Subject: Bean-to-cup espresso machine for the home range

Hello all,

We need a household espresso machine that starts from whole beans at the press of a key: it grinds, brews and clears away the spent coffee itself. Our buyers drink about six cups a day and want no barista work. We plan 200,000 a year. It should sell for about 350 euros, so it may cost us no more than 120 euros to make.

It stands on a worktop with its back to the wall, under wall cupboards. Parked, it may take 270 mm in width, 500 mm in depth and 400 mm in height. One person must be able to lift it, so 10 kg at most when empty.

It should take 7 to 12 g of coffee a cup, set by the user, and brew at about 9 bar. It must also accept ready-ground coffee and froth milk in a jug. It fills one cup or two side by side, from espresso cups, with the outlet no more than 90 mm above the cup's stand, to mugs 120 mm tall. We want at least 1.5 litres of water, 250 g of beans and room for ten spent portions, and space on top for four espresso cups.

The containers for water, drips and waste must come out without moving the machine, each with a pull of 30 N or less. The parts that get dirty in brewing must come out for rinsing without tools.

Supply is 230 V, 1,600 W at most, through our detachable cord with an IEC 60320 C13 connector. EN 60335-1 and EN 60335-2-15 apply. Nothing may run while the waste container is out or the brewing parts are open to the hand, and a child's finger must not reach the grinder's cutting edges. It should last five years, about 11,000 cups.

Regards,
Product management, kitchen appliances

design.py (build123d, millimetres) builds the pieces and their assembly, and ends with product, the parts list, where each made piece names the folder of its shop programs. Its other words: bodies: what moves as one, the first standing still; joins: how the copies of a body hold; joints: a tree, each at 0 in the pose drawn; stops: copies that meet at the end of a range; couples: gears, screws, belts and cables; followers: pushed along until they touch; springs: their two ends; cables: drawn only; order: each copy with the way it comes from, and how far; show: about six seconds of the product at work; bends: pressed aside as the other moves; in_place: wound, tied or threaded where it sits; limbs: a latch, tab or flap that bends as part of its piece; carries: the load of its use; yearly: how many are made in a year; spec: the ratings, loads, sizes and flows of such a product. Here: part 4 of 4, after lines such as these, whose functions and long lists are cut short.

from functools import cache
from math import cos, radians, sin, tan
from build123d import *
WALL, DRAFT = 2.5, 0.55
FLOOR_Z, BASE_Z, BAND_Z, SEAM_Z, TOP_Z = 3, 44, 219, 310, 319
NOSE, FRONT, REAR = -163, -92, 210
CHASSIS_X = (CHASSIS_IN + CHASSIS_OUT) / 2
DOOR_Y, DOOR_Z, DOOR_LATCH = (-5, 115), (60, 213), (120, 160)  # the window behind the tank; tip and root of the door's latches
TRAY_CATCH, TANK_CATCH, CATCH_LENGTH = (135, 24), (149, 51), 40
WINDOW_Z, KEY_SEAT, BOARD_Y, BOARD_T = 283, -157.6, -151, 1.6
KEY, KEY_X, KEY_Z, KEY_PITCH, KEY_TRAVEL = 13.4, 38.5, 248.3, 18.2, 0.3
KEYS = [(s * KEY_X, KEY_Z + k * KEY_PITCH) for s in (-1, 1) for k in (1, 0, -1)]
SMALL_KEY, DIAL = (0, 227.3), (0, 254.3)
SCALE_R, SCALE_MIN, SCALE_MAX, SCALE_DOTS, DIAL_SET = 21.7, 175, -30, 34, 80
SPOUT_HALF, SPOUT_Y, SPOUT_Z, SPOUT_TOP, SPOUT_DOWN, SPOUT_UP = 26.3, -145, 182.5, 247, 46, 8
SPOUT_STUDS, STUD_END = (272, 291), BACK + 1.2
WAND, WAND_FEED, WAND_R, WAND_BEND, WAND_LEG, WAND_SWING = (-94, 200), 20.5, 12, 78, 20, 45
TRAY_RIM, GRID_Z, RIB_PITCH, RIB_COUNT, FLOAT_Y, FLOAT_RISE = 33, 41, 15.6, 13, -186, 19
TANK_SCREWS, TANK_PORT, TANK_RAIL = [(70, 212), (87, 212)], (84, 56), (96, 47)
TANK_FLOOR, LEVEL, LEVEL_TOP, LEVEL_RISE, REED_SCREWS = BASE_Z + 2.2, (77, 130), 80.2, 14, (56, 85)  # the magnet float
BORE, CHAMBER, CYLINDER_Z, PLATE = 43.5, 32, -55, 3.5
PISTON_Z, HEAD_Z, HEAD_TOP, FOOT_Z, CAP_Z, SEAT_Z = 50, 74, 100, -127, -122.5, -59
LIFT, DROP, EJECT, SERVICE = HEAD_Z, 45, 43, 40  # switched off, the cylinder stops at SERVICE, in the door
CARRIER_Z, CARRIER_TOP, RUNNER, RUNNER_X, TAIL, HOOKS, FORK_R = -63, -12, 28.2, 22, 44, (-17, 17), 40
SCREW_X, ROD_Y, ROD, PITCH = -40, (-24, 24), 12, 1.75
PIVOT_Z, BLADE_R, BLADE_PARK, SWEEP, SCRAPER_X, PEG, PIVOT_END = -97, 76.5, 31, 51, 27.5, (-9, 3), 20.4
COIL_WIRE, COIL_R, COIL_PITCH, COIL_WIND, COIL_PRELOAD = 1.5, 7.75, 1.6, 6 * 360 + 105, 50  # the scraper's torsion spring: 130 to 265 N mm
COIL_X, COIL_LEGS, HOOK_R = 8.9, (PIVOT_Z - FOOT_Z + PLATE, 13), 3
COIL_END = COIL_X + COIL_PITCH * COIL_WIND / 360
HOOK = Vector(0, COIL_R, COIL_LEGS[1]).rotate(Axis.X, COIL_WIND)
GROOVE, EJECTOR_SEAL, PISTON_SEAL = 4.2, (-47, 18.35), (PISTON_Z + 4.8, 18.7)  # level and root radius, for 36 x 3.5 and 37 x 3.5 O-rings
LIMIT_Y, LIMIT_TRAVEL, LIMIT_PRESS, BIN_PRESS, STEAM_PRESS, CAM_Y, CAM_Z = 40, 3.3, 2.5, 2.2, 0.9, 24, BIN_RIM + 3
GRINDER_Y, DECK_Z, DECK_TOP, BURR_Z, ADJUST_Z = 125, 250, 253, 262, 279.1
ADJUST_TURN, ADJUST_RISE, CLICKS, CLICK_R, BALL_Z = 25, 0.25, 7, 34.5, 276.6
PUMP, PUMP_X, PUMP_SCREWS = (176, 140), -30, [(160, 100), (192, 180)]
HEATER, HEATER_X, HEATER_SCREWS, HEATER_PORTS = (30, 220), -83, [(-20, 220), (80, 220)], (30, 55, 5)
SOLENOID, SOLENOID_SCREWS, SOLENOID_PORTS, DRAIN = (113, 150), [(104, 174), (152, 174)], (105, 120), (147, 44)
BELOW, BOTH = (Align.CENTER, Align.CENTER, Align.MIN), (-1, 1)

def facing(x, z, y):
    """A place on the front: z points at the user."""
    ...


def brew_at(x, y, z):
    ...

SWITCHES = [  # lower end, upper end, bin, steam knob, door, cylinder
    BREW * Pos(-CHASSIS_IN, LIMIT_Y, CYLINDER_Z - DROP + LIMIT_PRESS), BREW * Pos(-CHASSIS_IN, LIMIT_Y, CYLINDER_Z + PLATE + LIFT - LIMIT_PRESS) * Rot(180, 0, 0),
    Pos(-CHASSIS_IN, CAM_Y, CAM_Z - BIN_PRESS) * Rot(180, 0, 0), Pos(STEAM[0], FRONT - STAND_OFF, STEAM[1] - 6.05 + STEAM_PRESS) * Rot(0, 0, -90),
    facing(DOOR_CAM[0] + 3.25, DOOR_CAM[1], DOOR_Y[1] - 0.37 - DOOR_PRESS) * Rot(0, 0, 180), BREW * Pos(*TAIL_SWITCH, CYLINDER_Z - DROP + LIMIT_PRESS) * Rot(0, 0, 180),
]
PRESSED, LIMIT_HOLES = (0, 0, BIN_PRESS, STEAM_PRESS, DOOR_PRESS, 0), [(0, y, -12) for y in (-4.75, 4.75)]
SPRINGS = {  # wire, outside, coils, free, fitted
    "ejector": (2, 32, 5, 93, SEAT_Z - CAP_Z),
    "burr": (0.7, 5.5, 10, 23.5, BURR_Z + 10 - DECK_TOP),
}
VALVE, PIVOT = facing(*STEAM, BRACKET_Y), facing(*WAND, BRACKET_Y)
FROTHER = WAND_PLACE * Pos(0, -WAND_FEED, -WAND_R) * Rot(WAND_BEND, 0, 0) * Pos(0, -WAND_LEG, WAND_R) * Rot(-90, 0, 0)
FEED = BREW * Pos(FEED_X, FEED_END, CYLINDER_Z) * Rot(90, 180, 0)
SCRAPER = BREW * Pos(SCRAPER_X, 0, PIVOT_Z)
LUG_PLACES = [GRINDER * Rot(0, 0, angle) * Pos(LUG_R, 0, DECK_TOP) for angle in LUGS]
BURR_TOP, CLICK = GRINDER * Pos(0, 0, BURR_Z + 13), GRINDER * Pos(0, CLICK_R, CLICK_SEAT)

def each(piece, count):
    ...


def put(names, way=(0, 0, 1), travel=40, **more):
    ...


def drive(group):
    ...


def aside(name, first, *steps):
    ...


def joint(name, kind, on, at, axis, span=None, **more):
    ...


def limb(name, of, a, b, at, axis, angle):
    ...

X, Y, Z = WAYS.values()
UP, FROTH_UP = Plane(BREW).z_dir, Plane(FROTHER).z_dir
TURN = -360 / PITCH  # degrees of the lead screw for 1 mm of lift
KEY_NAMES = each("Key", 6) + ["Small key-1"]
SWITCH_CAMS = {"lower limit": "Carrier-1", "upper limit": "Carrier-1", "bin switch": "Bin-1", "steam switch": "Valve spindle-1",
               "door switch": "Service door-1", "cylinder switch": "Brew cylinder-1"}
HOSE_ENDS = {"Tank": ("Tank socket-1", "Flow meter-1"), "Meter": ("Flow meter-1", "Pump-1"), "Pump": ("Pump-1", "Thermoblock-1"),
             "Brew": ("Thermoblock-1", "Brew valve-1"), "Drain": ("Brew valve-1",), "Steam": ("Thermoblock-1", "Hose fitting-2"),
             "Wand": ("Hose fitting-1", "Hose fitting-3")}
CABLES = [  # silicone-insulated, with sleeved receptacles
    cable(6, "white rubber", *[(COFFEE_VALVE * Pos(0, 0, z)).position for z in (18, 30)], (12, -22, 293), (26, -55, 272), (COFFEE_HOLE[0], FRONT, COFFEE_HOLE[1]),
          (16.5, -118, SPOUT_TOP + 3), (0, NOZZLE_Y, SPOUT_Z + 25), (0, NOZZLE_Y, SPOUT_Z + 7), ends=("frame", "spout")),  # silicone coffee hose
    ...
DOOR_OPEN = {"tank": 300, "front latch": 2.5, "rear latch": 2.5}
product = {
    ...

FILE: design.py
    "joins": [
        *[[foot, "Base-1", "glue"] for foot in each("Foot", 4)],
        ["Cup shelf-1", "Top cover-1", "rests"], ["Lid-1", "Hopper-1", "rests"], ["Hatch-1", "Lid-1", "rests"],
        ["Grid-1", "Drip tray-1", "rests"], ["Bin-1", "Drip tray-1", "rests"], ["Powder funnel-1", "Hopper-1", "rests"],
        ["Badge ring-1", "Band-1", "glue"], ["Tank front-1", "Tank-1", "glue"],
        ["Tank valve-1", "Tank-1", "press"],  # a grommet, with a lip on each side of the wall
        ["Tube seal-1", "Frother tube-1", "press"], ["Tube seal-1", "Frother cap-1", "press"],  # the tube pulls off its O-ring for cleaning
        ["Dial-1", "Potentiometer shaft-1", "press"], ["Steam knob-1", "Valve spindle-1", "press"],
        ["Scraper pin-1", "Scraper-1", "press"], ["Wiper-1", "Scraper-1", "press"], ["Lead nut-1", "Carrier-1", "press"],
        ["Wand-1", "Wand pivot-1", "weld"],  # by laser
        ["Frother ring-1", "Frother cap-1", "weld"], ["Spring cap-1", "Ejector-1", "weld"],  # ultrasonic
        ["Mains switch-1", "Rear panel-1", "snap"], ["Mains inlet-1", "Rear panel-1", "snap"],
        *[[part, "Control board-1", "solder"] for part in (*each("Key switch", 7), *each("Lamp", 4), "Potentiometer-1")],
        *[[f"{name} hose-1", end, "press"] for name, ends in HOSE_ENDS.items() for end in ends],  # collets grip the PTFE hoses and barbs the silicone ones
    ],

    "joints": [
        joint("lead screw", "hinge", "frame", brew_at(SCREW_X, 0, HEAD_TOP), UP, [LIFT * TURN, -DROP * TURN]),
        joint("carrier", "slide", "frame", brew_at(SCREW_X, 0, -30), UP, [-DROP, LIFT]),
        joint("cylinder", "slide", "carrier", brew_at(0, 0, CYLINDER_Z), X, [0, 150], comes_out=True, holds_by=["Carrier-1", "Brew cylinder-1"],
              after={**DOOR_OPEN, "door": 250, "lead screw": SERVICE * TURN, "latch": 4.5}),
        joint("door", "slide", "frame", (CHASSIS_X, sum(DOOR_Y) / 2, sum(DOOR_Z) / 2), X, [0, 250], comes_out=True, after=DOOR_OPEN),
        joint("ejector", "slide", "cylinder", brew_at(0, 0, EJECTOR_SEAL[0]), UP, [0, EJECT]),
        joint("scraper", "hinge", "frame", SCRAPER.position, X, [0, SWEEP]),
        *[joint(name, "slide", "frame", (place * Pos(3.25, 0, 0)).position, -Plane(place).z_dir, [-z, LIMIT_TRAVEL - z])
          for name, place, z in zip(SWITCH_CAMS, SWITCHES, PRESSED)],
        joint("grinder", "hinge", "frame", (0, GRINDER_Y, DECK_Z), Z),
        joint("grind knob", "hinge", "frame", (0, GRINDER_Y, ADJUST_Z), Z, [-ADJUST_TURN, ADJUST_TURN], holds_by=["Detent ball-1", "Grind knob-1"]),
        joint("detent", "slide", "frame", CLICK.position, Z, [-0.6, 0]),
        joint("ring burr", "slide", "frame", (0, GRINDER_Y, BURR_Z), Z, [-ADJUST_RISE, ADJUST_RISE]),
        joint("spout", "slide", "frame", (0, FRONT, SPOUT_STUDS[0]), Z, [-SPOUT_DOWN, SPOUT_UP], holds_by=["Spout clip-1", "Front wall-1"]),
        joint("steam", "hinge", "frame", VALVE.position, -Y, [0, 90], holds_by=["Spindle seal-1", "Valve body-1"]),
        joint("wand", "hinge", "frame", PIVOT.position, -Y, [-WAND_SWING, 0], holds_by=["Friction ring-1", "Set collar-1"]),
        joint("dial", "hinge", "frame", facing(*DIAL, BOARD_Y).position, -Y, [(SCALE_MAX + SCALE_MIN) / 2 - DIAL_SET + s * 140 for s in BOTH],
              holds_by=["Potentiometer shaft-1", "Potentiometer-1"]),
        *[joint(f"key {k + 1}", "slide", "frame", (x, KEY_SEAT, z), Y, [0, KEY_TRAVEL]) for k, (x, z) in enumerate(KEYS + [SMALL_KEY])],
        joint("tray", "slide", "frame", (0, FRONT, FLOOR_Z + WALL), -Y, [0, 260], comes_out=True),
        joint("float", "slide", "tray", (0, FLOAT_Y, 20), Z, [0, FLOAT_RISE], holds_by="load"),
        joint("tank", "slide", "frame", (TANK_PORT[0], FRONT, BASE_Z), -Y, [0, 300], comes_out=True),
        joint("level", "slide", "tank", (*LEVEL, TANK_FLOOR), Z, [0, LEVEL_RISE], holds_by="load"),
    ],
    "limbs": [
        limb("latch", "Carrier-1", (RUNNER_X + 0.5, -32, CYLINDER_Z - 1), (TAIL + 7, -26, CYLINDER_Z + 8), brew_at(RUNNER_X, -RUNNER - 1.2, CYLINDER_Z + 3.5), -UP, 4.5),
        *[limb(f"{name} latch", "Service door-1", (50, y - s * 2, DOOR_LATCH[0] - 0.5), (61, y + s * 3.6, DOOR_LATCH[1] - 0.5), (CHASSIS_X, y + s * 1.8, DOOR_LATCH[1]), s * X, 2.5)
          for name, y, s in zip(("front", "rear"), DOOR_Y, (1, -1))],
        limb("tray catch", "Right chassis-1", (50, TRAY_CATCH[0] - CATCH_LENGTH + 0.5, TRAY_CATCH[1] - 5.5), (61, TRAY_CATCH[0] + 5.5, TRAY_CATCH[1] + 5.5),
             (CHASSIS_X, TRAY_CATCH[0] - CATCH_LENGTH, TRAY_CATCH[1]), -Z, 3),
        limb("tank catch", "Right chassis-1", (56, TANK_CATCH[0] - 5.5, TANK_CATCH[1] - 5.5), (65, TANK_CATCH[0] + 5.5, TANK_CATCH[1] + CATCH_LENGTH - 0.5),
             (CHASSIS_X, TANK_CATCH[0], TANK_CATCH[1] + CATCH_LENGTH), Y, 3),
    ],
    "bends": [["Wiper-1", name] for name in ("Brew cylinder-1", "Ejector-1", "Screen-1", "Screen screw-1")],
    "stops": [
        {"joint": "carrier", "at": LIFT, "between": ["Brew cylinder-1", "Brew head-1"]},
        {"joint": "carrier", "at": -DROP, "between": ["Carrier-1", "Brew foot-1"]},
        *[{"joint": "spout", "at": at, "between": ["Spout-1", "Front wall-1"]} for at in (-SPOUT_DOWN, SPOUT_UP)],
        *[{"joint": "steam", "at": at, "between": ["Valve spindle-1", "Steam bracket-1"]} for at in (0, 90)],
        *[{"joint": "wand", "at": at, "between": ["Stop screw-1", "Steam bracket-1"]} for at in (-WAND_SWING, 0)],
        *[{"joint": "grind knob", "at": at, "between": ["Grind knob-1", "Grinder deck-1"]} for at in (-ADJUST_TURN, ADJUST_TURN)],
        {"joint": "float", "at": FLOAT_RISE, "between": ["Float-1", "Grid-1"]},
    ],
    "couples": [{"follows": "carrier", "drive": "lead screw", "ratio": 1 / TURN, "between": ["Lead nut-1", "Lead screw-1"]}],
    "followers": [
        {"joint": "ejector", "between": ["Spring cap-1", "Brew foot-1"], "toward": -1},
        {"joint": "scraper", "between": ["Scraper pin-1", "Brew cylinder-1"], "toward": -1},
        *[{"joint": name, "between": [f"Limit plunger-{k + 1}", cam], "toward": -1} for k, (name, cam) in enumerate(SWITCH_CAMS.items())],
        {"joint": "ring burr", "between": ["Ring burr-1", "Grind knob-1"], "toward": 1},
        {"joint": "detent", "between": ["Detent ball-1", "Grind knob-1"], "toward": 1},
        *[{"joint": f"{name} catch", "between": [f"{name} catch", piece], "toward": -1} for name, piece in (("tray", "Drip tray-1"), ("tank", "Tank-1"))],
    ],
    "springs": [
        {"copy": "Ejector spring-1", "from": ["ejector", tuple(brew_at(0, 0, CAP_Z))], "to": ["cylinder", tuple(brew_at(0, 0, SEAT_Z))]},
        {"copy": "Scraper spring-1", "from": ["frame", tuple((SCRAPER * Pos(COIL_END, COIL_R, -COIL_LEGS[0])).position)], "to": ["scraper", tuple((SCRAPER * Pos(HOOK)).position)]},
        *[{"copy": f"Burr spring-{k + 1}", "from": ["frame", tuple(place.position)], "to": [body, tuple(place.position + Z * SPRINGS["burr"][4])]}
          for k, (place, body) in enumerate([*[(place, "ring burr") for place in LUG_PLACES], (CLICK, "detent")])],
    ],
    "cables": CABLES,
    "carries": [{"on": ["Grid-1"], "newtons": 10}, {"on": ["Cup shelf-1"], "newtons": 15}],
    "spec": {
        "size": [240, 430, 350], "grams": 8000, "volts": 230, "watts": 1450, "hot": {"Thermoblock-1": 140},
        "flows": [
            {"of": "water", "bar": 15, "in": (PUMP_X, PUMP[0], PUMP[1] + 50), "out": (HEATER_X, SOLENOID_PORTS[1] - 3, SOLENOID[1]), "bore": 1.5},
            {"of": "water", "bar": 15, "in": tuple(FEED.position), "out": tuple(brew_at(0, 12.3, -CHAMBER - 2)), "bore": 1.5},
            {"of": "steam", "bar": 3, "in": (HEATER_X, HEATER_PORTS[2], HEATER[1] - 20), "out": tuple((FROTHER * Pos(0, 0, -40)).position),
             "open": {"steam": 90}, "shut": {"steam": 0}, "bore": 1},
        ],
        "loads": [{"in": "Brew cylinder-1", "bar": 15}],
        "work": [{"drive": "lead screw", "by": "motor", "out": "carrier", "travel": LIFT + DROP, "newtons": 300, "rated": 1000}],
    },
    "order": [
        aside("ejector", "Ejector-1", put("Ejector seal-1", UP), put("Stem seal-1", -UP, 80), put("Screen-1", UP), drive("ejector")),
        aside("cylinder", "Brew cylinder-1", put("Plug seal-2", -X), put("@ejector", UP, 130), put("Ejector spring-1", -UP, 80), put("Spring cap-1", -UP)),
        aside("carrier", "Carrier-1", put("Lead nut-1", -UP), put("Elbow fitting-1", Plane(FEED).z_dir), put("@cylinder", X, 90)),
        aside("head", "Brew head-1", put("Piston seal-1", -UP), put("Screen-2", -UP), drive("piston"), put("Coffee valve-1", UP), put("Thrust washer-1", UP),
              put("Lead screw-1", UP, 230), put("Support ring-1", -UP, 200), put("E-clip-1", -X)),
        aside("scraper", "Scraper-1", put("Scraper pin-1", -X), put("Wiper-1", -X, 50)),
        aside("brew unit", "Brew foot-1", put("Scraper spring-1", X, turn={"at": tuple(SCRAPER.position), "axis": tuple(X), "angle": -8}),
              put("@scraper", -X), put("Washer-3", X), drive("scraper"), put(each("Guide rod", 2), UP),
              drive("foot"), put("@carrier", UP, 240), put("@head", UP, 230), put(each("Rod washer", 2), UP), drive("head"),
              put(["Drive motor-1", "Drive shaft-1"], UP), drive("drive")),
        aside("grinder", "Grinder deck-1", put(["Grinder motor-1", "Grinder shaft-1"], -Z), drive("grinder"), put("Sweeper-1"), put("Burr shim-1"), put("Cone burr-1"),
              put("Burr washer-1"), put("Burr screw-1"), put("Duct cover-1"), drive("duct"), put(each("Burr spring", 4)), put(["Ring burr-1", "Detent ball-1"]), put("Grind knob-1"),
              put(each("Washer", 2)), drive("knob")),
        aside("right wall", "Right chassis-1", put("Reed switch-1", -X), drive("reed"),
              *[put([f"Limit switch-{k}", f"Limit plunger-{k}"], -X) for k in (5, 6)], drive("right switches")),
        aside("pump", "Flow meter-1", put("Meter hose-1"), put("Pump-1")),
        aside("chassis", "Left chassis-1", *[put([f"Limit switch-{k}", f"Limit plunger-{k}"], X) for k in (1, 2, 3)], drive("limits"),
              put("@brew unit", X, 120), drive("brew"), put("@pump", X, 120), drive("water"), put("Partition-1", X, 120), put("@grinder", Z, 150), drive("deck left"),
              put("@right wall", X), drive("deck right"), put("Tank socket-1", X), drive("socket"), put("Service door-1", X)),
        aside("spout", "Spout-1", {"put": ["Spout handle-1"], "path": [[0, 0, 0.25], [0, -40, 0]]},
              *[{"put": names, "path": [[0, 0, 24], [0, 60, 0]]} for names in (each("Nozzle", 2), ["Splitter-1"])], put("Spout screw-1", -Z)),
        aside("valve", "Valve body-1", put(each("Hose fitting", 2), Y), put(each("Port seal", 2), -Y), put(each("Port seat", 2), -Y), put("Valve spindle-1", -Y),
              put("Spindle seal-1", -Y, 80)),
        aside("swivel", "Wand socket-1", put("Hose fitting-3", Y)),
        aside("frother", "Frother cap-1", put("Frother seal-1", FROTH_UP), put("Frother ring-1", FROTH_UP), put("Tube seal-1", -FROTH_UP), put("Frother tube-1", -FROTH_UP)),
        aside("wand", "Wand pivot-1", put("Wand-1", -Y)),
        aside("controls", "Control board-1", *[put([f"Key switch-{k}", f"Key plunger-{k}"], -Y) for k in range(1, 8)],
              put(["Potentiometer-1", "Potentiometer shaft-1"], -Y), put(each("Lamp", 4), -Y)),
        aside("panel", "Control panel-1", put(KEY_NAMES, Y), put("@controls", Y), put("Dial-1", -Y)),
        aside("band", "Band-1", put("@panel", -Y), put("Window-1", -Y), drive("panel"), put("Badge ring-1", -Y)),
        aside("front", "Front wall-1", put("@spout", -Y), put("Spout clip-1", Y), drive("spout"), put("Steam bracket-1", Y), drive("bracket"), put("@valve", Y, 100),
              drive("valve"), put(["Limit switch-4", "Limit plunger-4"], -Z), drive("steam switch"), put("@wand", -Y), put("Friction ring-1", Y), put("Set collar-1", Y),
              put("Stop screw-1", X, 15), put("Plug seal-1", Y), put("@swivel", Y), drive("swivel"), put("@band", -Y, 80), drive("band"), put("Steam knob-1", -Y)),
        aside("rear", "Rear panel-1", put(["Mains switch-1", "Mains inlet-1"], Y)),
        aside("tray", "Drip tray-1", put("Float-1"), put("Grid-1"), put("Bin-1")),

        aside("tank", "Tank-1", {"put": ["Tank valve-1"], "path": [[0, -20, 0], [0, 0, 180]]}, put("Magnet float-1", Z, 180), put("Washer-4", Z, 160),
              drive("level"), put("Tank front-1", -Y, 70), drive("tank")),
        {"put": ["Base-1"]}, put(each("Foot", 4), -Z), put("@chassis", Z, 60), drive("base"), put("@front", -Y, 70), drive("front left"), drive("front right"),
        put("@frother", -FROTH_UP), put(["Thermoblock-1", "Brew valve-1"], -X), drive("heater"), put("Power board-1", -X, 60), drive("power"),
        *[{"put": [f"{name} hose-1"], "in_place": "threaded"} for name in HOSE_ENDS if name != "Meter"],
        put("Right panel-1", Z, 290), drive("side"), put("Left panel-1", Z, 290), put("@rear", Z, 290), drive("rear"),
        put("Top cover-1"), put(each("Sealing washer", 4)), drive("top"), put("Cup shelf-1"), put("Hopper-1", Z, 70), drive("hopper"),
        put("Finger guard-1"), drive("guard"), put("Powder funnel-1", Z, 90), put("Lid-1"), put("Hatch-1"), put("@tray", -Y, 270), put("@tank", -Y, 310),
    ],
    "show": [
        {"move": {"dial": -60, "spout": -35}, "seconds": 1},
        {"move": {"key 2": KEY_TRAVEL, "grinder": 1080}, "seconds": 0.8},
        {"move": {"key 2": 0, "lead screw": 70 * TURN}, "seconds": 1.2},
        {"light": True, "move": {"wand": -30, "steam": 90}, "seconds": 1},
        {"move": {"lead screw": -DROP * TURN, "steam": 0, "wand": 0, "spout": 0}, "seconds": 1.4},
        {"move": {"lead screw": 0, "tray": 90, "tank": 90}, "seconds": 1.2},
    ],
}
